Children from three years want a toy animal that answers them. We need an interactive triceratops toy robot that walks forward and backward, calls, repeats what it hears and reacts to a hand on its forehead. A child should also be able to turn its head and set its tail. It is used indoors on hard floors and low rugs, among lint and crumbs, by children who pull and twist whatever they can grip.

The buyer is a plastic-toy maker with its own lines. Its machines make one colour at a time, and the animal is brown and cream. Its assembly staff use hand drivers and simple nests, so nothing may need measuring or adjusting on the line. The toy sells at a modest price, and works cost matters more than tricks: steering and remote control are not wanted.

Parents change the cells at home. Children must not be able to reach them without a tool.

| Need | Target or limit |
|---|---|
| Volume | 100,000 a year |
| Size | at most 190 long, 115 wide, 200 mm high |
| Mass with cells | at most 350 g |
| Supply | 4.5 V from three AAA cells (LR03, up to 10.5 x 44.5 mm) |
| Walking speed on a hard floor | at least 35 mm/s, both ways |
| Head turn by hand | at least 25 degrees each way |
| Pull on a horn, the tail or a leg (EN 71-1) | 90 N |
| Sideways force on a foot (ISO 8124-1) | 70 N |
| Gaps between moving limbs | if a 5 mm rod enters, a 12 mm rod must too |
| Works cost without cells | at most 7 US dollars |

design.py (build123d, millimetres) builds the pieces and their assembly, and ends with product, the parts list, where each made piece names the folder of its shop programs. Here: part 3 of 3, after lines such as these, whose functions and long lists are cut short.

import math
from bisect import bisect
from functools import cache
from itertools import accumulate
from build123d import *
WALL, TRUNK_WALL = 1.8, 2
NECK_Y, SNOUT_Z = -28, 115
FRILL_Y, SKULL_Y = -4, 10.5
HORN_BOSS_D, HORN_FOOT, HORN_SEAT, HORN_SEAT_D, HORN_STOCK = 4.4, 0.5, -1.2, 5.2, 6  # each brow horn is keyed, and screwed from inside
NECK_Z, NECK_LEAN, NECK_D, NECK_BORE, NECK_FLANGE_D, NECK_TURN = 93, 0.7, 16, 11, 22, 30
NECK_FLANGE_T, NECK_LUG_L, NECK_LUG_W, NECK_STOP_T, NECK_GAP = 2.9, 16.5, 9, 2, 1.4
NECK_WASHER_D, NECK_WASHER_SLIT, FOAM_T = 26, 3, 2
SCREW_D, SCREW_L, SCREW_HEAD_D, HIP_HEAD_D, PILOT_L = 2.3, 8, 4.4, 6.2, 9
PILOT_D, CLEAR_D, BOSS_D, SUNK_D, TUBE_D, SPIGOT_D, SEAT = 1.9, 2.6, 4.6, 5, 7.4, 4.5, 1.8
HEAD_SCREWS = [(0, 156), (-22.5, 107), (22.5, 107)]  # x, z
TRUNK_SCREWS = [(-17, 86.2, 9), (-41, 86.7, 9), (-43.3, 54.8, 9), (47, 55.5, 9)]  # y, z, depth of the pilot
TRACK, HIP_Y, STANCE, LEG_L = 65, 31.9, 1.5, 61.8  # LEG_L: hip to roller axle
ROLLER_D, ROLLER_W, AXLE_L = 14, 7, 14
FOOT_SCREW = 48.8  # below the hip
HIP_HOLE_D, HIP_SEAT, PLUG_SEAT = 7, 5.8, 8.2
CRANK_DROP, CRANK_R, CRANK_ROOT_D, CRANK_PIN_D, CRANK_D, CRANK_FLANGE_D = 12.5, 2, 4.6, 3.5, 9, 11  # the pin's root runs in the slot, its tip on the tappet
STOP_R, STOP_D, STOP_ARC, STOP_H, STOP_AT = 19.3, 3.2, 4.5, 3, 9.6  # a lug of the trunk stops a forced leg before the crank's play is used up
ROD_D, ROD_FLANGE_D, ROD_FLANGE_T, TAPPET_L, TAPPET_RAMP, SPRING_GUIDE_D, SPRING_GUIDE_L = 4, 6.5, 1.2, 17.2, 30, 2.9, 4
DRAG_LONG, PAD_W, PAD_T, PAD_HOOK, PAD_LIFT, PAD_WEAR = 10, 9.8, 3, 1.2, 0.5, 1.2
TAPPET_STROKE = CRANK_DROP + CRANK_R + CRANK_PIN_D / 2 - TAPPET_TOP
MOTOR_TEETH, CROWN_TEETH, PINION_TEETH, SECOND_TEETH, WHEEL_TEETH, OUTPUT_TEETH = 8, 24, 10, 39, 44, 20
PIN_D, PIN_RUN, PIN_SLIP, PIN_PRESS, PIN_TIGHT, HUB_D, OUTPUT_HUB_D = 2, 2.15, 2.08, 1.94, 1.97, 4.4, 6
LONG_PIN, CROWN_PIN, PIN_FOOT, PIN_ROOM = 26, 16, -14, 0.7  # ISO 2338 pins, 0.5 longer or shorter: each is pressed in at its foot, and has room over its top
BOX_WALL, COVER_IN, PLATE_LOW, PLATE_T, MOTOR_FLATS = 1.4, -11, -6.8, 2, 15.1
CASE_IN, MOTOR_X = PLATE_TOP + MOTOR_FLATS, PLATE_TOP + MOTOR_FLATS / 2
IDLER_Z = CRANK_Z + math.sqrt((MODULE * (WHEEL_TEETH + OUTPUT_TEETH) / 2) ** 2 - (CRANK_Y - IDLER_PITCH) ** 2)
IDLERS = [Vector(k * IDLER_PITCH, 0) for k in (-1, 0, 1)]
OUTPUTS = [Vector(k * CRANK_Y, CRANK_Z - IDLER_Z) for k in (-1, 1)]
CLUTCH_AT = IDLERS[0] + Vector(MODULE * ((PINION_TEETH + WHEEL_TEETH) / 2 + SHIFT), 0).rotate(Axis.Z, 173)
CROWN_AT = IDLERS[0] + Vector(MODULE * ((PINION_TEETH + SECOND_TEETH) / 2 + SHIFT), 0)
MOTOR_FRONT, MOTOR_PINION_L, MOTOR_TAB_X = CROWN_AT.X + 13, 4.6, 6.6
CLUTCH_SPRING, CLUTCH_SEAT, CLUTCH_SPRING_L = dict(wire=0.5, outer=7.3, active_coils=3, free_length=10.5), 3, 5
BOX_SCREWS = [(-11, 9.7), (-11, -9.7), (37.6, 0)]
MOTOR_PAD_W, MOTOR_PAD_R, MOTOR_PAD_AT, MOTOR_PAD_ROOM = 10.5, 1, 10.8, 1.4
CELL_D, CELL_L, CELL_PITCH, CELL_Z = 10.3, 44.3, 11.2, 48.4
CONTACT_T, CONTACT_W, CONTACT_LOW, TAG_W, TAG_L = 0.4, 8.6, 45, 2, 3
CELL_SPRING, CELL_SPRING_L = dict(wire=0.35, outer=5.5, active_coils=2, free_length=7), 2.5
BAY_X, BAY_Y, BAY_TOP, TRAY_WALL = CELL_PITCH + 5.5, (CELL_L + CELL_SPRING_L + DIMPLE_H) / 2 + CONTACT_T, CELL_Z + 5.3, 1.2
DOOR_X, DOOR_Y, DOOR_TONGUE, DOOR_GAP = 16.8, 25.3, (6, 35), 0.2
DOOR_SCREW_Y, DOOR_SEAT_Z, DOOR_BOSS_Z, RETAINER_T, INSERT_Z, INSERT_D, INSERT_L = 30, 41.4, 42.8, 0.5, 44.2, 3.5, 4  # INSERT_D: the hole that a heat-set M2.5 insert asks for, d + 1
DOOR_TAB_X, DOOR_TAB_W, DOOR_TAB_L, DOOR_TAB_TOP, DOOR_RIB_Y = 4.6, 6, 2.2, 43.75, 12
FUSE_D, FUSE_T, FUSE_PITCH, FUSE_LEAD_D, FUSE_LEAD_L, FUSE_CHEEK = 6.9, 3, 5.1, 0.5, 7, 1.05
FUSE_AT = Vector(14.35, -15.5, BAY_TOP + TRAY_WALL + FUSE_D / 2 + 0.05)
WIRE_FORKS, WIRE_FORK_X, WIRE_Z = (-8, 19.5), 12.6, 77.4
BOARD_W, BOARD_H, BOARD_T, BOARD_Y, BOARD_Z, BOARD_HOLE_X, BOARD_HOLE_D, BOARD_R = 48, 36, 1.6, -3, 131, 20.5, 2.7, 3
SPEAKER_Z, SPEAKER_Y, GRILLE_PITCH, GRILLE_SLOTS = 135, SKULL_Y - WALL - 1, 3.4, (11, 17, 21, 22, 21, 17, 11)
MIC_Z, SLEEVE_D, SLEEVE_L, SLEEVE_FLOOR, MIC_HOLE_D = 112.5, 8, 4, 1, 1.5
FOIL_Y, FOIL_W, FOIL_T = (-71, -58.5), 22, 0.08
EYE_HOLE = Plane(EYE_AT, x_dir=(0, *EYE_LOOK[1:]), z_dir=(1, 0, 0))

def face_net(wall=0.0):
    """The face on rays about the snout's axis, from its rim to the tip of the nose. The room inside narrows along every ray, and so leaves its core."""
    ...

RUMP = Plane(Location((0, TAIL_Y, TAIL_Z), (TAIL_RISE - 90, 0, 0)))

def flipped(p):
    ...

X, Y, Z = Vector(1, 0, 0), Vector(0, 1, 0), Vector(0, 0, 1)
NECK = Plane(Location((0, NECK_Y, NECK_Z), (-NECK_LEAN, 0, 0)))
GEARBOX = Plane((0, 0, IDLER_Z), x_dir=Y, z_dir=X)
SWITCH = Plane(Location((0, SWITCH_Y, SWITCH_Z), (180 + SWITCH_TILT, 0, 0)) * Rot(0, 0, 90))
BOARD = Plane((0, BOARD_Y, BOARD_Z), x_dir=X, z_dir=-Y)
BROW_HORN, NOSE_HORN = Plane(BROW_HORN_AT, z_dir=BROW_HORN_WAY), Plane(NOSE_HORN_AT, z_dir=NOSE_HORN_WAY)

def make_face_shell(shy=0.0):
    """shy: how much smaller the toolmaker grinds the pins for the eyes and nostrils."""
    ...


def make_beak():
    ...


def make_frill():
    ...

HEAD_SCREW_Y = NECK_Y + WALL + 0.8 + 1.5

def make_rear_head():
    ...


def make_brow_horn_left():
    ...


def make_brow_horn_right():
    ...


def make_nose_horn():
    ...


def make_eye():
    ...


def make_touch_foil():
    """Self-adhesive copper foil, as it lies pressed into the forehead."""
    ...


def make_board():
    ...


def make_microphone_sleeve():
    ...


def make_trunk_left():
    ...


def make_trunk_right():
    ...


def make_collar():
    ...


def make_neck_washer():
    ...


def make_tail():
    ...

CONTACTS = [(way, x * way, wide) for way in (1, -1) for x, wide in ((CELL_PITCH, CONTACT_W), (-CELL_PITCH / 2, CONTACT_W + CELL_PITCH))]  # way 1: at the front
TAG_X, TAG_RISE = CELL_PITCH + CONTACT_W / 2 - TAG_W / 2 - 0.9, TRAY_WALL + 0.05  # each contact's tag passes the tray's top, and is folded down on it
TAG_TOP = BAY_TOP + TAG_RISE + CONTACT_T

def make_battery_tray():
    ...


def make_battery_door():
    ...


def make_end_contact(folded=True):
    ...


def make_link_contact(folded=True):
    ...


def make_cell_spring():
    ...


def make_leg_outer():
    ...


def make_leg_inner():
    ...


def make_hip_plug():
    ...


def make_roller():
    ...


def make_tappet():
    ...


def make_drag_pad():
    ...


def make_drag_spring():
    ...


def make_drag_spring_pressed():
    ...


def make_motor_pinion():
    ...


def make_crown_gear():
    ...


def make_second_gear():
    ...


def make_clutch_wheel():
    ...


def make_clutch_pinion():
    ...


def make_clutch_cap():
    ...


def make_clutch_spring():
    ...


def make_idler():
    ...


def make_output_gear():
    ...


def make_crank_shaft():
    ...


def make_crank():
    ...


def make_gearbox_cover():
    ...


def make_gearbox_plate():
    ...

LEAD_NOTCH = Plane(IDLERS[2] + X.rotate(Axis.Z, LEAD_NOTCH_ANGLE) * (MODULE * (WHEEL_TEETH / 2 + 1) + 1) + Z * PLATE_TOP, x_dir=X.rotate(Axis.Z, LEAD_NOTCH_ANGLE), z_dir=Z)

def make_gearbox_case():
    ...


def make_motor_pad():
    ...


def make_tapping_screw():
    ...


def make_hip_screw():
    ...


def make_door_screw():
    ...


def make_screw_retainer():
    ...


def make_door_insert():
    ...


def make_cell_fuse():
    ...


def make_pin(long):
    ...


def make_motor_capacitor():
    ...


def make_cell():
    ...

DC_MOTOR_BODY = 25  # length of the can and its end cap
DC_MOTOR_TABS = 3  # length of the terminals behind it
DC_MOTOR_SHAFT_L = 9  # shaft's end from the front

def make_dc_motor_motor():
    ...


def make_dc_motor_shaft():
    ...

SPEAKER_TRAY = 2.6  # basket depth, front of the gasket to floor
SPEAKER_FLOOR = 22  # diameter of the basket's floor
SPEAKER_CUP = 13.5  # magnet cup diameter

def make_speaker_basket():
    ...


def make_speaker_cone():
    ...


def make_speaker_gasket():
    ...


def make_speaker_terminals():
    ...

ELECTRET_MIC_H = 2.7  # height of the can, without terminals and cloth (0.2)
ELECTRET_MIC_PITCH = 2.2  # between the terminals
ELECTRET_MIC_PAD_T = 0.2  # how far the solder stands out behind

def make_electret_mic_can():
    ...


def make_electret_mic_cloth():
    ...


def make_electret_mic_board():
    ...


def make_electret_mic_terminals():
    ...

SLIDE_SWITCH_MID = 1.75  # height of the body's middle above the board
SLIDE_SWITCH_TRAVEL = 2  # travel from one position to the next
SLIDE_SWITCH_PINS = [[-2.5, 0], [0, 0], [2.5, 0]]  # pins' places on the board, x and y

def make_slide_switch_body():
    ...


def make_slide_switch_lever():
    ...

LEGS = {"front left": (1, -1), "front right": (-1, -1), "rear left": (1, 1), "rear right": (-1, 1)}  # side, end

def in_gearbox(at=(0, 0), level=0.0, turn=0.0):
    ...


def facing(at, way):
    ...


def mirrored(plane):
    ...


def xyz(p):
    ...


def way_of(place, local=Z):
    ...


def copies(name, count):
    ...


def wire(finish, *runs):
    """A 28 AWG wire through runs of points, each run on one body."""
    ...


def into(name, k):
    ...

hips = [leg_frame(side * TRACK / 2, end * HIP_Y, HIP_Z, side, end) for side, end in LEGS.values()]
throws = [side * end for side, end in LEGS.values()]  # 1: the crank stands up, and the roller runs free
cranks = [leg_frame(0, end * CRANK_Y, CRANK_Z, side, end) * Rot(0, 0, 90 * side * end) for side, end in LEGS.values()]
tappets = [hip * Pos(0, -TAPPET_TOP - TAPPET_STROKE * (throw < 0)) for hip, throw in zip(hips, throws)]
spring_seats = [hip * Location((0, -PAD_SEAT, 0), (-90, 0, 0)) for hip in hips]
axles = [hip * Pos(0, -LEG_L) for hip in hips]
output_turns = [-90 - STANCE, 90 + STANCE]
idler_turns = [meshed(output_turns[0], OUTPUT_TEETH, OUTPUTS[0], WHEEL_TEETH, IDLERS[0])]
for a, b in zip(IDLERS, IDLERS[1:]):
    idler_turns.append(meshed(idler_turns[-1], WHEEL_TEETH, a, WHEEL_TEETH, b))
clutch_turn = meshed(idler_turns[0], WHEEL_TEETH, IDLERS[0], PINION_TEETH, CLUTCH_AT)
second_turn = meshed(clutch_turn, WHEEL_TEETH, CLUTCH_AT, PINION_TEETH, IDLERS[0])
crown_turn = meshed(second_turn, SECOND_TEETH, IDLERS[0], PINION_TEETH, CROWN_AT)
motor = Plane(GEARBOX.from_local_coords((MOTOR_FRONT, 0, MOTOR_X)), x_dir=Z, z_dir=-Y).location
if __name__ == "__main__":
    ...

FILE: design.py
    rotor = motor * Rot(0, 0, 90 + 180 / MOTOR_TEETH - crown_turn * CROWN_TEETH / MOTOR_TEETH)

    plates = [Plane((x, -way * BAY_Y, CELL_Z), x_dir=X * way, z_dir=-Y * way).offset(-CONTACT_T).location for way, x, wide in CONTACTS]
    cell_ways = [(CELL_PITCH, -1), (0, 1), (-CELL_PITCH, -1)]  # x, and the way from minus to plus
    cell_springs = [facing((x, -way * (BAY_Y - CONTACT_T), CELL_Z), Y * way) for x, way in cell_ways]
    fuse = Pos(FUSE_AT)
    speaker = Plane((0, SPEAKER_Y, SPEAKER_Z), x_dir=X, z_dir=Y).location
    sleeve = Plane((0, SKULL_Y - WALL, MIC_Z), x_dir=X, z_dir=-Y).location
    microphone = Plane((0, SKULL_Y - WALL - SLEEVE_FLOOR - ELECTRET_MIC_H, MIC_Z), x_dir=X, z_dir=Y).location
    right_eye = Plane(flipped(EYE_HOLE.origin), x_dir=EYE_HOLE.x_dir, z_dir=-X)
    eye, leg_outer, leg_inner, tappet, drag_pad, roller = make_eye(), make_leg_outer(), make_leg_inner(), make_tappet(), make_drag_pad(), make_roller()
    crank, idler, output_gear, crank_shaft, tapping_screw, hip_screw, hip_plug = make_crank(), make_idler(), make_output_gear(), make_crank_shaft(), make_tapping_screw(), make_hip_screw(), make_hip_plug()
    end_contact, link_contact, cell_spring, cell = make_end_contact(), make_link_contact(), make_cell_spring(), make_cell()
    long_pin, axle, drag_spring, drag_spring_pressed = make_pin(LONG_PIN), make_pin(AXLE_L), make_drag_spring(), make_drag_spring_pressed()
    brow_horns = [BROW_HORN, mirrored(BROW_HORN)]
    screw_places = [
        *[in_gearbox(p, COVER_IN - BOX_WALL - 0.6) * Rot(180, 0, 0) for p in BOX_SCREWS],
        *[facing((-SEAT, y, z), -X) for y, z, deep in TRUNK_SCREWS],
        *[facing((x, HEAD_SCREW_Y, z), Y) for x, z in HEAD_SCREWS],
        *[BOARD.location * Pos(side * BOARD_HOLE_X, 0, BOARD_T) for side in (-1, 1)],
        *[facing(plane.offset(HORN_SEAT).origin, -plane.z_dir) for plane in brow_horns],
        *[hip * Location((0, -FOOT_SCREW, -1.7 - SEAT), (180, 0, 0)) for hip in hips],
    ]

    assembly = Compound(children=[
        Location() * make_trunk_left(),  # Trunk left-1
        Location() * make_trunk_right(),  # Trunk right-1
        Location() * make_collar(),  # Collar-1
        NECK.offset(-FOAM_T / 2 - NECK_GAP / 2).location * make_neck_washer(),  # Neck washer-1
        RUMP.location * make_tail(),  # Tail-1
        Location() * make_face_shell(),  # Face shell-1
        Location() * make_frill(),  # Frill-1
        Location() * make_rear_head(),  # Rear head-1
        Location() * make_beak(),  # Beak-1
        *[plane.location * eye for plane in (EYE_HOLE, right_eye)],  # Eye
        BROW_HORN.location * make_brow_horn_left(),  # Brow horn left-1
        mirrored(BROW_HORN).location * make_brow_horn_right(),  # Brow horn right-1
        NOSE_HORN.location * make_nose_horn(),  # Nose horn-1
        Location() * make_touch_foil(),  # Touch foil-1
        BOARD.location * make_board(),  # Board-1
        speaker * make_speaker_basket(),  # Speaker basket-1
        speaker * make_speaker_cone(),  # Speaker cone-1
        speaker * make_speaker_gasket(),  # Speaker gasket-1
        speaker * make_speaker_terminals(),  # Speaker terminals-1
        sleeve * make_microphone_sleeve(),  # Microphone sleeve-1
        microphone * make_electret_mic_can(),  # Microphone can-1
        microphone * make_electret_mic_cloth(),  # Microphone cloth-1
        microphone * make_electret_mic_board(),  # Microphone back-1
        microphone * make_electret_mic_terminals(),  # Microphone terminals-1
        Location() * make_battery_tray(),  # Battery tray-1
        Location() * make_battery_door(),  # Battery door-1
        *[place * end_contact for place in plates[::2]],  # End contact
        *[place * link_contact for place in plates[1::2]],  # Link contact
        *[place * cell_spring for place in cell_springs],  # Cell spring
        *[place * Pos(0, 0, CELL_SPRING_L) * cell for place in cell_springs],  # Cell
        Pos(0, DOOR_SCREW_Y, INSERT_Z + INSERT_L) * make_door_insert(),  # Door insert-1
        Pos(0, DOOR_SCREW_Y, DOOR_BOSS_Z) * make_screw_retainer(),  # Screw retainer-1
        fuse * make_cell_fuse(),  # Cell fuse-1
        facing((0, DOOR_SCREW_Y, DOOR_SEAT_Z), -Z) * make_door_screw(),  # Door screw-1
        SWITCH.location * make_slide_switch_body(),  # Switch body-1
        SWITCH.location * make_slide_switch_lever(),  # Switch lever-1
        in_gearbox() * make_gearbox_cover(),  # Gearbox cover-1
        in_gearbox() * make_gearbox_plate(),  # Gearbox plate-1
        in_gearbox() * make_gearbox_case(),  # Gearbox case-1
        *[in_gearbox(p, PIN_FOOT) * long_pin for p in (IDLERS[0], CLUTCH_AT)],  # Long gear pin
        in_gearbox(CROWN_AT, PLATE_LOW) * make_pin(CROWN_PIN),  # Crown pin-1
        motor * make_dc_motor_motor(),  # Motor-1
        in_gearbox((MOTOR_PAD_AT, 0), CASE_IN + MOTOR_PAD_ROOM - FOAM_T) * make_motor_pad(),  # Motor pad-1
        rotor * make_dc_motor_shaft(),  # Motor shaft-1
        motor * Pos(0, -1.25, 0.4 - DC_MOTOR_BODY - DC_MOTOR_TABS) * make_motor_capacitor(),  # Motor capacitor-1
        rotor * Pos(0, 0, DC_MOTOR_SHAFT_L - MOTOR_PINION_L - 1.2) * make_motor_pinion(),  # Motor pinion-1
        in_gearbox(CROWN_AT, turn=crown_turn) * make_crown_gear(),  # Crown gear-1
        in_gearbox(IDLERS[0], turn=second_turn) * make_second_gear(),  # Second gear-1
        in_gearbox(CLUTCH_AT, turn=clutch_turn) * make_clutch_wheel(),  # Clutch wheel-1
        in_gearbox(CLUTCH_AT, turn=clutch_turn) * make_clutch_pinion(),  # Clutch pinion-1
        in_gearbox(CLUTCH_AT, CLUTCH_SEAT) * make_clutch_spring(),  # Clutch spring-1
        in_gearbox(CLUTCH_AT, turn=clutch_turn) * make_clutch_cap(),  # Clutch cap-1
        *[in_gearbox(p, turn=turn) * idler for p, turn in zip(IDLERS, idler_turns)],  # Idler
        *[in_gearbox(p, turn=turn) * output_gear for p, turn in zip(OUTPUTS, output_turns)],  # Output gear
        *[in_gearbox(p, turn=turn) * crank_shaft for p, turn in zip(OUTPUTS, output_turns)],  # Crank shaft
        *[place * crank for place in cranks],  # Crank
        *[hip * leg_outer for hip in hips],  # Leg outer half
        *[hip * leg_inner for hip in hips],  # Leg inner half
        *[place * tappet for place in tappets],  # Tappet
        *[place * drag_spring for place, throw in zip(spring_seats, throws) if throw > 0],  # Drag spring
        *[place * drag_spring_pressed for place, throw in zip(spring_seats, throws) if throw < 0],  # Drag spring pressed
        *[hip * Pos(0, -FOOT_SCREW) * drag_pad for hip in hips],  # Drag pad
        *[place * roller for place in axles],  # Roller
        *[place * Pos(0, 0, -AXLE_L / 2) * axle for place in axles],  # Roller axle
        *[hip * Pos(0, 0, HIP_SEAT + 0.2) * hip_screw for hip in hips],  # Hip screw
        *[hip * hip_plug for hip in hips[2:]],  # Hip plug
        *[place * tapping_screw for place in screw_places],  # Screw
    ])

    screws = copies("Screw", len(screw_places))
    box_screws, trunk_screws, head_screws, board_screws, horn_screws, foot_screws = screws[:3], screws[3:7], screws[7:10], screws[10:12], screws[12:14], screws[14:]
    drag_springs = ["Drag spring pressed-1", "Drag spring-1", "Drag spring-2", "Drag spring pressed-2"]
    speaker_parts = ["Speaker basket-1", "Speaker cone-1", "Speaker gasket-1", "Speaker terminals-1"]
    microphone_parts = ["Microphone can-1", "Microphone cloth-1", "Microphone back-1", "Microphone terminals-1"]
    legs = list(enumerate(LEGS, 1))
    shafts = {-1: "front cranks", 1: "rear cranks"}
    spindles = {"front cranks": OUTPUTS[0], "rear cranks": OUTPUTS[1], "front idler": IDLERS[0], "middle idler": IDLERS[1], "rear idler": IDLERS[2], "clutch": CLUTCH_AT, "second gear": IDLERS[0], "crown gear": CROWN_AT}

    def made(folder, material, finish, **more):
        return {"folder": folder, "material": material, "finish": finish, **more}

    def unit(name, material, finish, grams, **more):
        return {"bought": name, "material": material, "finish": finish, "grams": grams, **more}

    def put(names, way, travel):
        return {"put": [names] if isinstance(names, str) else names, "from": xyz(way), "travel": travel}

    def group(name, first, *steps):
        return {"group": name, "steps": [{"put": [first] if isinstance(first, str) else first}, *steps]}

    def gears(follows, drive, ratio, *between):
        return {"follows": follows, "drive": drive, "ratio": ratio, "between": list(between)}

    def up_the_neck(k, plug, pin):
        """Lead k from the trunk through the neck's bore to a pin of its plug, with a loop that lets the rear head come 55 back."""
        x = (k - 2) * 1.3
        return [("trunk", [(x + 13, NECK_Y + 0.5, 82.6), (x + 5, NECK_Y + 0.5, 85.6), (x, NECK_Y + 0.5, 90), (x, NECK_Y + 0.5, 98)]), ("head", [(1.5 * x + dx, y, z) for dx, y, z in ((0, -32, 109), (-1, -47, 116), (-3, -53, 129), (-5, -43, 139), (-6, -31, 130), (-7, -23, 120))] + into(plug, pin))]

    def through_the_forks(k):
        x, z = WIRE_FORK_X + 1.2 + 1.2 * (k % 2), WIRE_Z + 0.6 - 1.2 * (k > 2)
        return [(x, y, z) for y in (WIRE_FORKS[1] + 3, *WIRE_FORKS[::-1], WIRE_FORKS[0] - 3)] + [(x + 0.6, NECK_Y + 6, z + 1.2)]

    def switch_pin(k, aside=0.0):
        """As drawn the lever joins pins 0 and 1, which is off; slid over, it joins 1 and 2."""
        return SWITCH.from_local_coords((SLIDE_SWITCH_PINS[k][0], 0, -3)) + X * aside

    def behind_the_gearbox(k):
        return [switch_pin(k), switch_pin(k, 2.5), *((x + 1.1 * (k - 1), y + 0.6 * (k - 1), z) for x, y, z in ((5, 41.3, 54.5), (6.5, 43, 61), (9.5, 43.3, 68), (13, 39, 72.5), (13.2, 30, 77.6)))]

    def from_the_motor(way):
        """From the upper (1) or the lower tab, out by the notch and over the case."""
        y = MOTOR_FRONT + DC_MOTOR_BODY + DC_MOTOR_TABS - 0.8
        past_the_boss = [(MOTOR_X + 4.6, y, IDLER_Z + rise) for rise in (-3.5, 3.5)] * (way < 0)
        notch = [GEARBOX.from_local_coords(LEAD_NOTCH.from_local_coords((out, 0, 8.2 - 0.6 * way))) for out in (-0.6, 1.8)]
        return [(MOTOR_X + 0.6, y, IDLER_Z + way * MOTOR_TAB_X), *past_the_boss, *notch, *(Vector(p) + Y * (0.6 * way) for p in ((6.5, 32.8, 78.8), (12, 31.8, 78), (14.4, 27, 76.4)))]

    brown, cream, natural = "#a5440e plastic", "#f3dcb4 plastic", "#f4f1e6 plastic"
    motor_name, switch_name = "small brushed DC motor 130, 6 V, 12500 rpm", "slide switch SPDT, 8.5 x 3.7, 2 mm travel, lever 4"
    speaker_name, microphone_name = "small loudspeaker 28 x 5, 8 ohm, 0.5 W", "electret microphone capsule 6 x 2.7, solder pads, -42 dB"
    forehead = min((line[0] for line in face_net(WALL)), key=lambda p: abs(p.Y - FOIL_Y[1] + 3)) - Z * 0.4

    product = {
        "name": "Interactive walking triceratops toy robot",
        "yearly": 100000,
        "pieces": {
            "Trunk left": made("trunk_left", "ABS", cream),
            "Trunk right": made("trunk_right", "ABS", cream),
            "Collar": made("collar", "ABS", brown),
            "Neck washer": made("neck_washer", "foam", "black foam"),
            "Tail": made("tail", "TPE", brown),
            "Face shell": made("face_shell", "ABS", brown),
            "Frill": made("frill", "ABS", brown),
            "Rear head": made("rear_head", "ABS", brown),
            "Beak": made("beak", "ABS", cream),
            "Eye": made("eye", "ABS", "#24100a plastic"),
            "Brow horn left": made("brow_horn_left", "ABS", cream),
            "Brow horn right": made("brow_horn_right", "ABS", cream),
            "Nose horn": made("nose_horn", "ABS", cream),
            "Board": made("board", "FR4", "green"),
            "Microphone sleeve": made("microphone_sleeve", "rubber", "black rubber"),
            "Battery tray": made("battery_tray", "ABS", cream),
            "Battery door": made("battery_door", "ABS", cream),
            "End contact": made("end_contact", "brass C260", "nickel", set=True),
            "Link contact": made("link_contact", "brass C260", "nickel", set=True),
            "Cell spring": made("cell_spring", "spring steel", "nickel"),
            "Gearbox cover": made("gearbox_cover", "ABS", "black plastic"),
            "Gearbox plate": made("gearbox_plate", "ABS", "black plastic"),
            "Gearbox case": made("gearbox_case", "ABS", "black plastic"),
            "Motor pad": made("motor_pad", "foam", "black foam"),
            "Motor pinion": made("motor_pinion", "acetal (POM)", natural),
            "Crown gear": made("crown_gear", "acetal (POM)", natural),
            "Second gear": made("second_gear", "acetal (POM)", natural),
            "Clutch wheel": made("clutch_wheel", "acetal (POM)", natural),
            "Clutch pinion": made("clutch_pinion", "acetal (POM)", natural),
            "Clutch spring": made("clutch_spring", "spring steel", "steel"),
            "Clutch cap": made("clutch_cap", "acetal (POM)", natural),
            "Idler": made("idler", "acetal (POM)", natural),
            "Output gear": made("output_gear", "acetal (POM)", natural),
            "Crank shaft": made("crank_shaft", "free-cutting steel 11SMnPb30", "steel"),
            "Crank": made("crank", "acetal (POM)", natural),
            "Leg outer half": made("leg_outer", "ABS", brown),
            "Leg inner half": made("leg_inner", "ABS", brown),
            "Hip plug": made("hip_plug", "ABS", brown),
            "Tappet": made("tappet", "acetal (POM)", natural),
            "Drag spring": made("drag_spring", "spring steel", "steel"),

            "Drag spring pressed": made("drag_spring_pressed", "spring steel", "steel"),  # the same spring as the last, at its shorter length
            "Drag pad": made("drag_pad", "acetal (POM)", natural),
            "Roller": made("roller", "TPE", "#5a2208 rubber"),
            "Motor": unit(motor_name, "steel", "zinc steel", 16.6),
            "Motor shaft": unit(motor_name, "steel", "steel", 0.27),
            "Motor capacitor": unit("ceramic disc capacitor 100 nF 50 V", "ceramic", "#c98a3a plastic", 0.1),
            "Speaker basket": unit(speaker_name, "zinc steel", "zinc steel", 5.2),
            "Speaker cone": unit(speaker_name, "paper or polyester film", "black", 0.16, flexible=True),
            "Speaker gasket": unit(speaker_name, "grey board", "grey", 0.08),
            "Speaker terminals": unit(speaker_name, "epoxy board with solder pads", "green", 0.03),
            "Microphone can": unit(microphone_name, "aluminium", "aluminium", 0.16),
            "Microphone cloth": unit(microphone_name, "polyester cloth", "black", 0.001),
            "Microphone back": unit(microphone_name, "glass epoxy board", "green", 0.084),
            "Microphone terminals": unit(microphone_name, "tinned copper", "tin", 0.004),
            "Switch body": unit(switch_name, "zinc steel", "zinc steel", 0.24),
            "Switch lever": unit(switch_name, "pom", "black plastic", 0.04),
            "Touch foil": unit("self-adhesive copper foil patch 22 x 16", "copper", "copper", 0.2, flexible=True),
            "Cell": {"bought": "CELL AAA", "grams": 11.5},
            "Long gear pin": {"bought": f"ISO2338 {PIN_D}x{LONG_PIN}"},
            "Crown pin": {"bought": f"ISO2338 {PIN_D}x{CROWN_PIN}"},
            "Roller axle": {"bought": f"ISO2338 {PIN_D}x{AXLE_L}"},
            "Screw": {"bought": f"TAPPING {SCREW_D}x{SCREW_L}"},
            "Hip screw": unit(f"washer-head tapping screw {SCREW_D} x {SCREW_L}", "steel", "blackened steel", 0.4, threads=[{"male": True, "d": SCREW_D, "pitch": -1, "from": [0, 0, 0], "to": [0, 0, -SCREW_L]}]),
            "Door screw": {"bought": "ISO7045 M2.5x6"},
            "Door insert": {"bought": f"INSERT M2.5x{INSERT_L}"},
            "Screw retainer": unit("polyamide screw-retaining washer M2.5, 6 x 0.5", "PA6", natural, 0.02, threads=[{"male": False, "d": 2.5, "pitch": 0.45, "from": [0, 0, 0], "to": [0, 0, RETAINER_T]}]),
            "Cell fuse": unit("radial resettable PTC fuse, 0.75 A hold, 1.3 A trip, 6 V", "epoxy", "#d8b23a plastic", 0.25),
        },
        "bodies": {
            "trunk": ["Trunk left-1", "Trunk right-1"],
            "head": ["Face shell-1", "Frill-1", "Rear head-1", "Beak-1", *copies("Eye", 2), "Brow horn left-1", "Brow horn right-1", "Nose horn-1", "Touch foil-1", "Board-1", "Microphone sleeve-1", *speaker_parts, *microphone_parts, *head_screws, *board_screws, *horn_screws],
            "tail": ["Tail-1"],
            "switch": ["Switch lever-1"],
            "rotor": ["Motor shaft-1", "Motor pinion-1"],
            "crown gear": ["Crown gear-1"],
            "second gear": ["Second gear-1"],
            "clutch": ["Clutch wheel-1", "Clutch pinion-1", "Clutch spring-1", "Clutch cap-1"],  # they turn as one until the greased dogs lift the wheel against its spring
            "front idler": ["Idler-1"],
            "middle idler": ["Idler-2"],
            "rear idler": ["Idler-3"],
            "front cranks": ["Crank shaft-1", "Output gear-1", "Crank-1", "Crank-2"],
            "rear cranks": ["Crank shaft-2", "Output gear-2", "Crank-3", "Crank-4"],
            **{f"{leg} leg": [f"Leg outer half-{k}", f"Leg inner half-{k}", foot_screws[k - 1], drag_springs[k - 1], *[f"Hip plug-{k - 2}"] * (k > 2)] for k, leg in legs},
            **{f"{leg} tappet": [f"Tappet-{k}"] for k, leg in legs},
            **{f"{leg} pad": [f"Drag pad-{k}"] for k, leg in legs},
            **{f"{leg} roller": [f"Roller-{k}", f"Roller axle-{k}"] for k, leg in legs},
        },
        "joins": [
            *[[name, "Face shell-1", "glue"] for name in ("Beak-1", *copies("Eye", 2), "Nose horn-1", "Touch foil-1")],  # solvent cement; the foil is self-adhesive
            ["Collar-1", "Trunk left-1", "glue"],
            ["Speaker gasket-1", "Rear head-1", "glue"],
            ["Microphone sleeve-1", "Rear head-1", "press"],
            ["Microphone can-1", "Microphone sleeve-1", "press"],
            *[[name, "Battery tray-1", "stake"] for name in (*copies("End contact", 2), *copies("Link contact", 2))],  # by a folded tag
            ["Door insert-1", "Battery tray-1", "press"],  # melted in by its knurl
            ["Cell fuse-1", "End contact-1", "solder"],
            ["Motor pad-1", "Gearbox case-1", "glue"],
            *[[spring, plate, "solder"] for spring, plate in zip(copies("Cell spring", 3), ("Link contact-2", "Link contact-1", "End contact-2"))],
            ["Motor pinion-1", "Motor shaft-1", "press"],  # 0.06 tight, in a bore that is held to 0.03
            ["Motor capacitor-1", "Motor-1", "solder"],
            *[[pin, "Gearbox cover-1", "press"] for pin in copies("Long gear pin", 2)],
            ["Crown pin-1", "Gearbox plate-1", "press"],
            ["Clutch cap-1", "Clutch pinion-1", "press"],
            *[[f"Output gear-{k}", f"Crank shaft-{k}", "press"] for k in (1, 2)],  # gears and cranks are driven by the shaft's flat, and shut in along it
            *[[f"Crank-{k}", f"Crank shaft-{(k + 1) // 2}", "press"] for k, leg in legs],
            *[[f"Roller-{k}", f"Roller axle-{k}", "press"] for k, leg in legs],
            *[[f"Hip plug-{k}", f"Leg outer half-{k + 2}", "glue"] for k in (1, 2)],
        ],
        "joints": [
            {"name": "neck", "type": "hinge", "on": "trunk", "moves": "head", "at": xyz(NECK.origin), "axis": xyz(NECK.z_dir), "range": [-NECK_TURN, NECK_TURN], "holds_by": ["Neck washer-1", "Face shell-1"]},
            {"name": "tail", "type": "hinge", "on": "trunk", "moves": "tail", "at": xyz(RUMP.origin), "axis": xyz(RUMP.z_dir), "holds_by": ["Tail-1", "Trunk left-1"]},
            {"name": "switch", "type": "slide", "on": "trunk", "moves": "switch", "at": xyz(SWITCH.offset(SLIDE_SWITCH_MID).origin), "axis": xyz(SWITCH.x_dir), "range": [0, SLIDE_SWITCH_TRAVEL], "holds_by": ["Switch lever-1", "Switch body-1"]},
            {"name": "rotor", "type": "hinge", "on": "trunk", "moves": "rotor", "at": xyz(motor), "axis": way_of(motor)},
            *[{"name": name, "type": "hinge", "on": "trunk", "moves": name, "at": xyz(in_gearbox(p)), "axis": xyz(X)} for name, p in spindles.items()],
            *[{"name": f"{leg} hip", "type": "hinge", "on": "trunk", "moves": f"{leg} leg", "at": xyz(hip), "axis": xyz(X), "range": [-STOP_AT, STOP_AT]} for leg, hip in zip(LEGS, hips)],
            *[{"name": f"{leg} tappet", "type": "slide", "on": f"{leg} leg", "moves": f"{leg} tappet", "at": xyz(place), "axis": way_of(place, Y), "range": sorted([0, -TAPPET_STROKE * throw])} for leg, place, throw in zip(LEGS, tappets, throws)],
            *[{"name": f"{leg} pad", "type": "slide", "on": f"{leg} leg", "moves": f"{leg} pad", "at": xyz(place), "axis": way_of(place), "range": [0, PAD_LIFT]} for leg, place in zip(LEGS, spring_seats)],
            *[{"name": f"{leg} roller", "type": "hinge", "on": f"{leg} leg", "moves": f"{leg} roller", "at": xyz(place), "axis": xyz(X)} for leg, place in zip(LEGS, axles)],
        ],
        "stops": [
            *[{"joint": "neck", "at": way * NECK_TURN, "between": ["Face shell-1", half]} for way, half in ((1, "Trunk right-1"), (-1, "Trunk left-1"))],
            *[{"joint": f"{leg} hip", "at": way * STOP_AT, "between": [f"Leg inner half-{k}", f"Trunk {leg.split()[1]}-1"]} for k, leg in legs for way in (1, -1)],
        ],
        "loops": [{"between": [f"{leg} leg", shafts[LEGS[leg][1]]], "type": "slot", "at": xyz(place * Pos(CRANK_R, 0, TRACK / 2 - 5)), "axis": xyz(X), "along": way_of(hip, Y)} for leg, place, hip in zip(LEGS, cranks, hips)],
        "couples": [
            gears("front idler", "front cranks", -OUTPUT_TEETH / WHEEL_TEETH, "Idler-1", "Output gear-1"),
            gears("middle idler", "front idler", -1, "Idler-2", "Idler-1"),
            gears("rear idler", "middle idler", -1, "Idler-3", "Idler-2"),
            gears("rear cranks", "rear idler", -WHEEL_TEETH / OUTPUT_TEETH, "Output gear-2", "Idler-3"),
            gears("clutch", "front idler", -WHEEL_TEETH / PINION_TEETH, "Clutch pinion-1", "Idler-1"),
            gears("second gear", "clutch", -WHEEL_TEETH / PINION_TEETH, "Second gear-1", "Clutch wheel-1"),
            gears("crown gear", "second gear", -SECOND_TEETH / PINION_TEETH, "Crown gear-1", "Second gear-1"),
            gears("rotor", "crown gear", -CROWN_TEETH / MOTOR_TEETH, "Motor pinion-1", "Crown gear-1"),
        ],
        "followers": [
            *[{"joint": f"{leg} tappet", "between": [f"Tappet-{k}", f"Crank-{k}"], "toward": 1} for k, leg in legs],
            *[{"joint": f"{leg} pad", "between": [f"Drag pad-{k}", f"Roller-{k}"], "toward": -1} for k, leg in legs],
        ],
        "springs": [
            {"copy": "Clutch spring-1", "from": ["clutch", xyz(in_gearbox(CLUTCH_AT, CLUTCH_SEAT))], "to": ["clutch", xyz(in_gearbox(CLUTCH_AT, CLUTCH_SEAT + CLUTCH_SPRING_L))]},
            *[{"copy": name, "from": [f"{leg} pad", xyz(seat)], "to": [f"{leg} tappet", xyz(place * Pos(0, -TAPPET_L))]} for name, leg, seat, place in zip(drag_springs, LEGS, spring_seats, tappets)],
        ],
        # From where its leg turns back, through the lower arc of its crank, a pad presses with 1.2 to 1.9 N; on the upper arc the pin leaves the tappet,
        #   and the pad only lies on its roller. So one diagonal pair holds while the other rolls, forward or backward as the motor turns:
        "rolls": {"along": xyz(-Y), "wheels": [[f"{leg} roller", f"Roller-{k}"] for k, leg in legs]},
        # At 4.5 V the motor gives 0.7 mN m at 6,600 rpm, and the greased gears pass 0.62 of it: 0.16 N m an ampere. Walking asks about 0.02 N m of the cranks.
        #   The clutch slips at about 0.06 (0.38 A). With 1.6 ohm of cells, fuse, leads and bridge the motor would stall at 0.095 on new cells, and at 0.07 on cells of 1.1 V.
        "drives": [{"joint": "front cranks", "by": ["Motor-1", "Motor shaft-1"], "rated": 0.045, "peak": 0.06, "speed": 380}],
        # Supply: three AAA cells, 4.5 V, 0.4 A when it walks and calls, through the fuse on the plus contact and the neck to pins 1 and 2 of the supply socket.
        #   One MOSFET guards against reversed cells, and a second is the main switch: the slide switch only grounds its gate by pin 3, with 45 uA.
        #   A regulator gives 3.3 V, 30 mA, to controller, memory and microphone.
        # Motor: 0.28 A, 0.6 A stalled, from the H-bridge by the motor socket. A shunt reads it, and the controller stops it after half a second above 0.35 A.
        # Speaker: 8 ohm, pulses of 0.22 A both ways, at most 0.25 W and no direct current, from its own bridge through 12 ohm by the speaker socket.
        # Microphone: 0.3 mA, to the preamplifier by pins 1 and 2 of its socket. Touch foil: to the controller by its own pin.
        # At the board the wires end in five plugs, no two alike, so that each sub-assembly has its own leads; the plugs are not drawn
        "cables": [
            wire("red", ("trunk", [fuse * Pos(0, 2.3 - FUSE_LEAD_L, FUSE_PITCH / 2), (15.2, -18.5, 63.4), (16.4, -15, 67), (16.8, -14, 73), (16.8, -17, 77), (16.4, NECK_Y + 6, 78.6)]), *up_the_neck(0, "supply", 0)),
            wire("black", ("trunk", [(-TAG_X, BAY_Y - 2.4, TAG_TOP), (-13.8, 24.5, 55.9), (-14, 26, 53.5), (-13.2, 27.4, 49), (-11, 33, 47.6), (-7, 38, 49.5), switch_pin(1, -2.5), switch_pin(1)])),
            *[wire(colour, ("trunk", [*behind_the_gearbox(k), *through_the_forks(k)]), *up_the_neck(k, "supply", k)) for k, colour in ((1, "black"), (2, "orange"))],
            *[wire(colour, ("trunk", [*from_the_motor(way), *through_the_forks(k)]), *up_the_neck(k, "motor", k - 3)) for k, way, colour in ((3, 1, "blue"), (4, -1, "yellow"))],
            *[wire("white", ("head", [speaker * Pos(way * SPEAKER_CUP * 0.1, -(SPEAKER_FLOOR + SPEAKER_CUP) / 4, -SPEAKER_TRAY - 1.3), (5 + way, 1, 147), (10 + way, -3.5, 151.5), (15 + way, -14, 151), *into("speaker", k)])) for k, way in enumerate((-1, 1))],
            *[wire(colour, ("head", [microphone * Pos(way * ELECTRET_MIC_PITCH / 2, 0, -ELECTRET_MIC_PAD_T), (way * 1.1, 1.5, MIC_Z - 1), (7 + way, -4, 110), (12 + way, -14, 111.5), *into("microphone", k)])) for k, way, colour in ((0, -1, "red"), (1, 1, "black"))],
            wire("green", ("head", [forehead, forehead + Vector(0, 2, -4), (3, -59, 140), (6, -68, 128), (8, -66, 114), (11, -55, 105), (13, -44, 111), (11, -42, 125), (8, -30, 126), (5, -23, 119), *into("foil", 0)])),
        ],
        "order": [
            *[group(f"shaft {k}", f"Crank shaft-{k}", put(f"Output gear-{k}", X, 40)) for k in (1, 2)],
            group("case", "Gearbox case-1", put("Motor pad-1", -X, 26)),
            group("plate", "Gearbox plate-1", put("Crown pin-1", X, 8)),
            group("clutch", "Clutch pinion-1", put("Clutch wheel-1", X, 12), put("Clutch spring-1", X, 12), put("Clutch cap-1", X, 8)),
            group("motor", ["Motor-1", "Motor shaft-1"], put("Motor pinion-1", -Y, 10), put("Motor capacitor-1", Y, 6)),
            group(
                "gearbox", "Gearbox cover-1",
                put(copies("Long gear pin", 2), X, 14),
                put("@shaft 1", X, 40), put("@shaft 2", X, 40),  # the nest holds both by their flats, which face the timing marks, while the idlers go in
                put(["Idler-1", "Idler-3"], X, 36), put("Idler-2", X, 26), put("@plate", X, 34),
                put("Second gear-1", X, 24), put("@clutch", X, 28), put("Crown gear-1", X, 20), put("@motor", X, 20),
                put("@case", X, 38), put(box_screws, -X, 12),
                put(["Crank-1", "Crank-3"], X, 14), put(["Crank-2", "Crank-4"], -X, 14),
            ),
            *[group(f"contact {k}", plate, put(f"Cell spring-{k}", Y * way, 6)) for k, plate, way in ((1, "Link contact-2", -1), (2, "Link contact-1", 1), (3, "End contact-2", -1))],
            group("tray", "Battery tray-1", *[put(name, -Z, 16) for name in ("@contact 1", "@contact 2", "@contact 3", "End contact-1")], put("Door insert-1", Z, 12), put("Cell fuse-1", Z, 10)),
            *[group(f"roller {k}", f"Roller axle-{k}", put(f"Roller-{k}", X, 14)) for k, leg in legs],
            *[group(f"drag {k}", f"Drag pad-{k}", put(drag_springs[k - 1], way_of(hip, Y), 15), put(f"Tappet-{k}", way_of(hip), 8)) for (k, leg), hip in zip(legs, hips)],  # the tappet slides in under the hooks, and the three hold together
            *[group(f"leg {k}", f"Leg outer half-{k}", *[put(name, way_of(hip, -Z), 22) for name in (f"@roller {k}", f"@drag {k}", f"Leg inner half-{k}", foot_screws[k - 1])]) for (k, leg), hip in zip(legs, hips)],
            group(
                "face", "Face shell-1", put("Beak-1", -Y, 25), put("Touch foil-1", Y * 0.6 - Z * 0.8, 12),
                *[{"put": [name], "path": [xyz(plane.z_dir * -deep), xyz(Y * 70)]} for name, plane, deep in (("Nose horn-1", NOSE_HORN, 19), ("Eye-1", EYE_HOLE, 18), ("Eye-2", right_eye, 18))],
                *[put(name, plane.z_dir * way, far) for horn, screw, plane in zip(("Brow horn left-1", "Brow horn right-1"), horn_screws, brow_horns) for name, way, far in ((horn, 1, 15), (screw, -1, 55))],
            ),
            group("microphone", "Microphone sleeve-1", put(microphone_parts, -Y, 6)),
            group("rear head", "Rear head-1", put(speaker_parts, -Y, 40), put("@microphone", -Y, 40), put("Board-1", -Y, 30), put(board_screws, -Y, 30)),
            {"put": ["Trunk left-1"]},
            put("@tray", -X, 45), put("@gearbox", -X, 60), put(["Switch body-1", "Switch lever-1"], -X, 10), put("Tail-1", -X, 16),
            put("Trunk right-1", -X, 45), put(trunk_screws, -X, 30),
            put("Collar-1", Z, 20), {"put": ["Neck washer-1"], "in_place": "opened"},
            put("Frill-1", Y, 30), put("@face", -Y, 40), put("@rear head", Y, 34), put(head_screws, Y, 45),
            *[put(f"@leg {k}", way_of(hip), 30) for (k, leg), hip in zip(legs, hips)],  # a crank that stands down presses the tappet back by its nose
            put(["Hip screw-1", "Hip screw-3"], X, 18), put(["Hip screw-2", "Hip screw-4"], -X, 18), put("Hip plug-1", X, 8), put("Hip plug-2", -X, 8),
            put(copies("Cell", 3), -Z, 25),
            put("Screw retainer-1", -Z, 12),  # it goes on with the door, already on its screw
            {"put": ["Battery door-1"], "turn": {"at": [0, -DOOR_Y, DOOR_TAB_TOP - 2.2], "axis": xyz(X), "angle": -7}, "path": [xyz(Y * 4 - Z * 0.5), xyz(Z * -6), xyz(Y * -90)]},
            put("Door screw-1", -Z, 12),
        ],
        "show": [
            {"move": {"switch": SLIDE_SWITCH_TRAVEL, "neck": 22, "tail": -25}, "seconds": 0.7},
            {"move": {"neck": 0, "tail": 0}, "seconds": 0.5},
            {"move": {"front cranks": 1080, "roll": 118}, "seconds": 2.8, "steady": True},
            {"move": {"front cranks": 360, "roll": 39}, "seconds": 1.9, "steady": True},
            {"move": {"neck": -22, "tail": 25}, "seconds": 0.6},
        ],
        "spec": {
            "grams": 280, "size": [100, 165, None], "volts": 4.5,
            "loads": [  # the pull of EN 71-1 on horns, tail and legs, and that of ISO 8124-1 across a foot
                *[{"on": name, "newtons": 90, "way": xyz(plane.z_dir), "at": xyz(plane.offset(5).origin)} for name, plane in (("Brow horn left-1", BROW_HORN), ("Nose horn-1", NOSE_HORN), ("Tail-1", RUMP))],
                *[{"on": "Leg outer half-1", "newtons": newtons, "way": xyz(way), "at": xyz(hips[0] * Pos(0, -FOOT_SCREW, out))} for newtons, way, out in ((90, -Z, 0), (70, X, 17))],
            ],
        },
    }
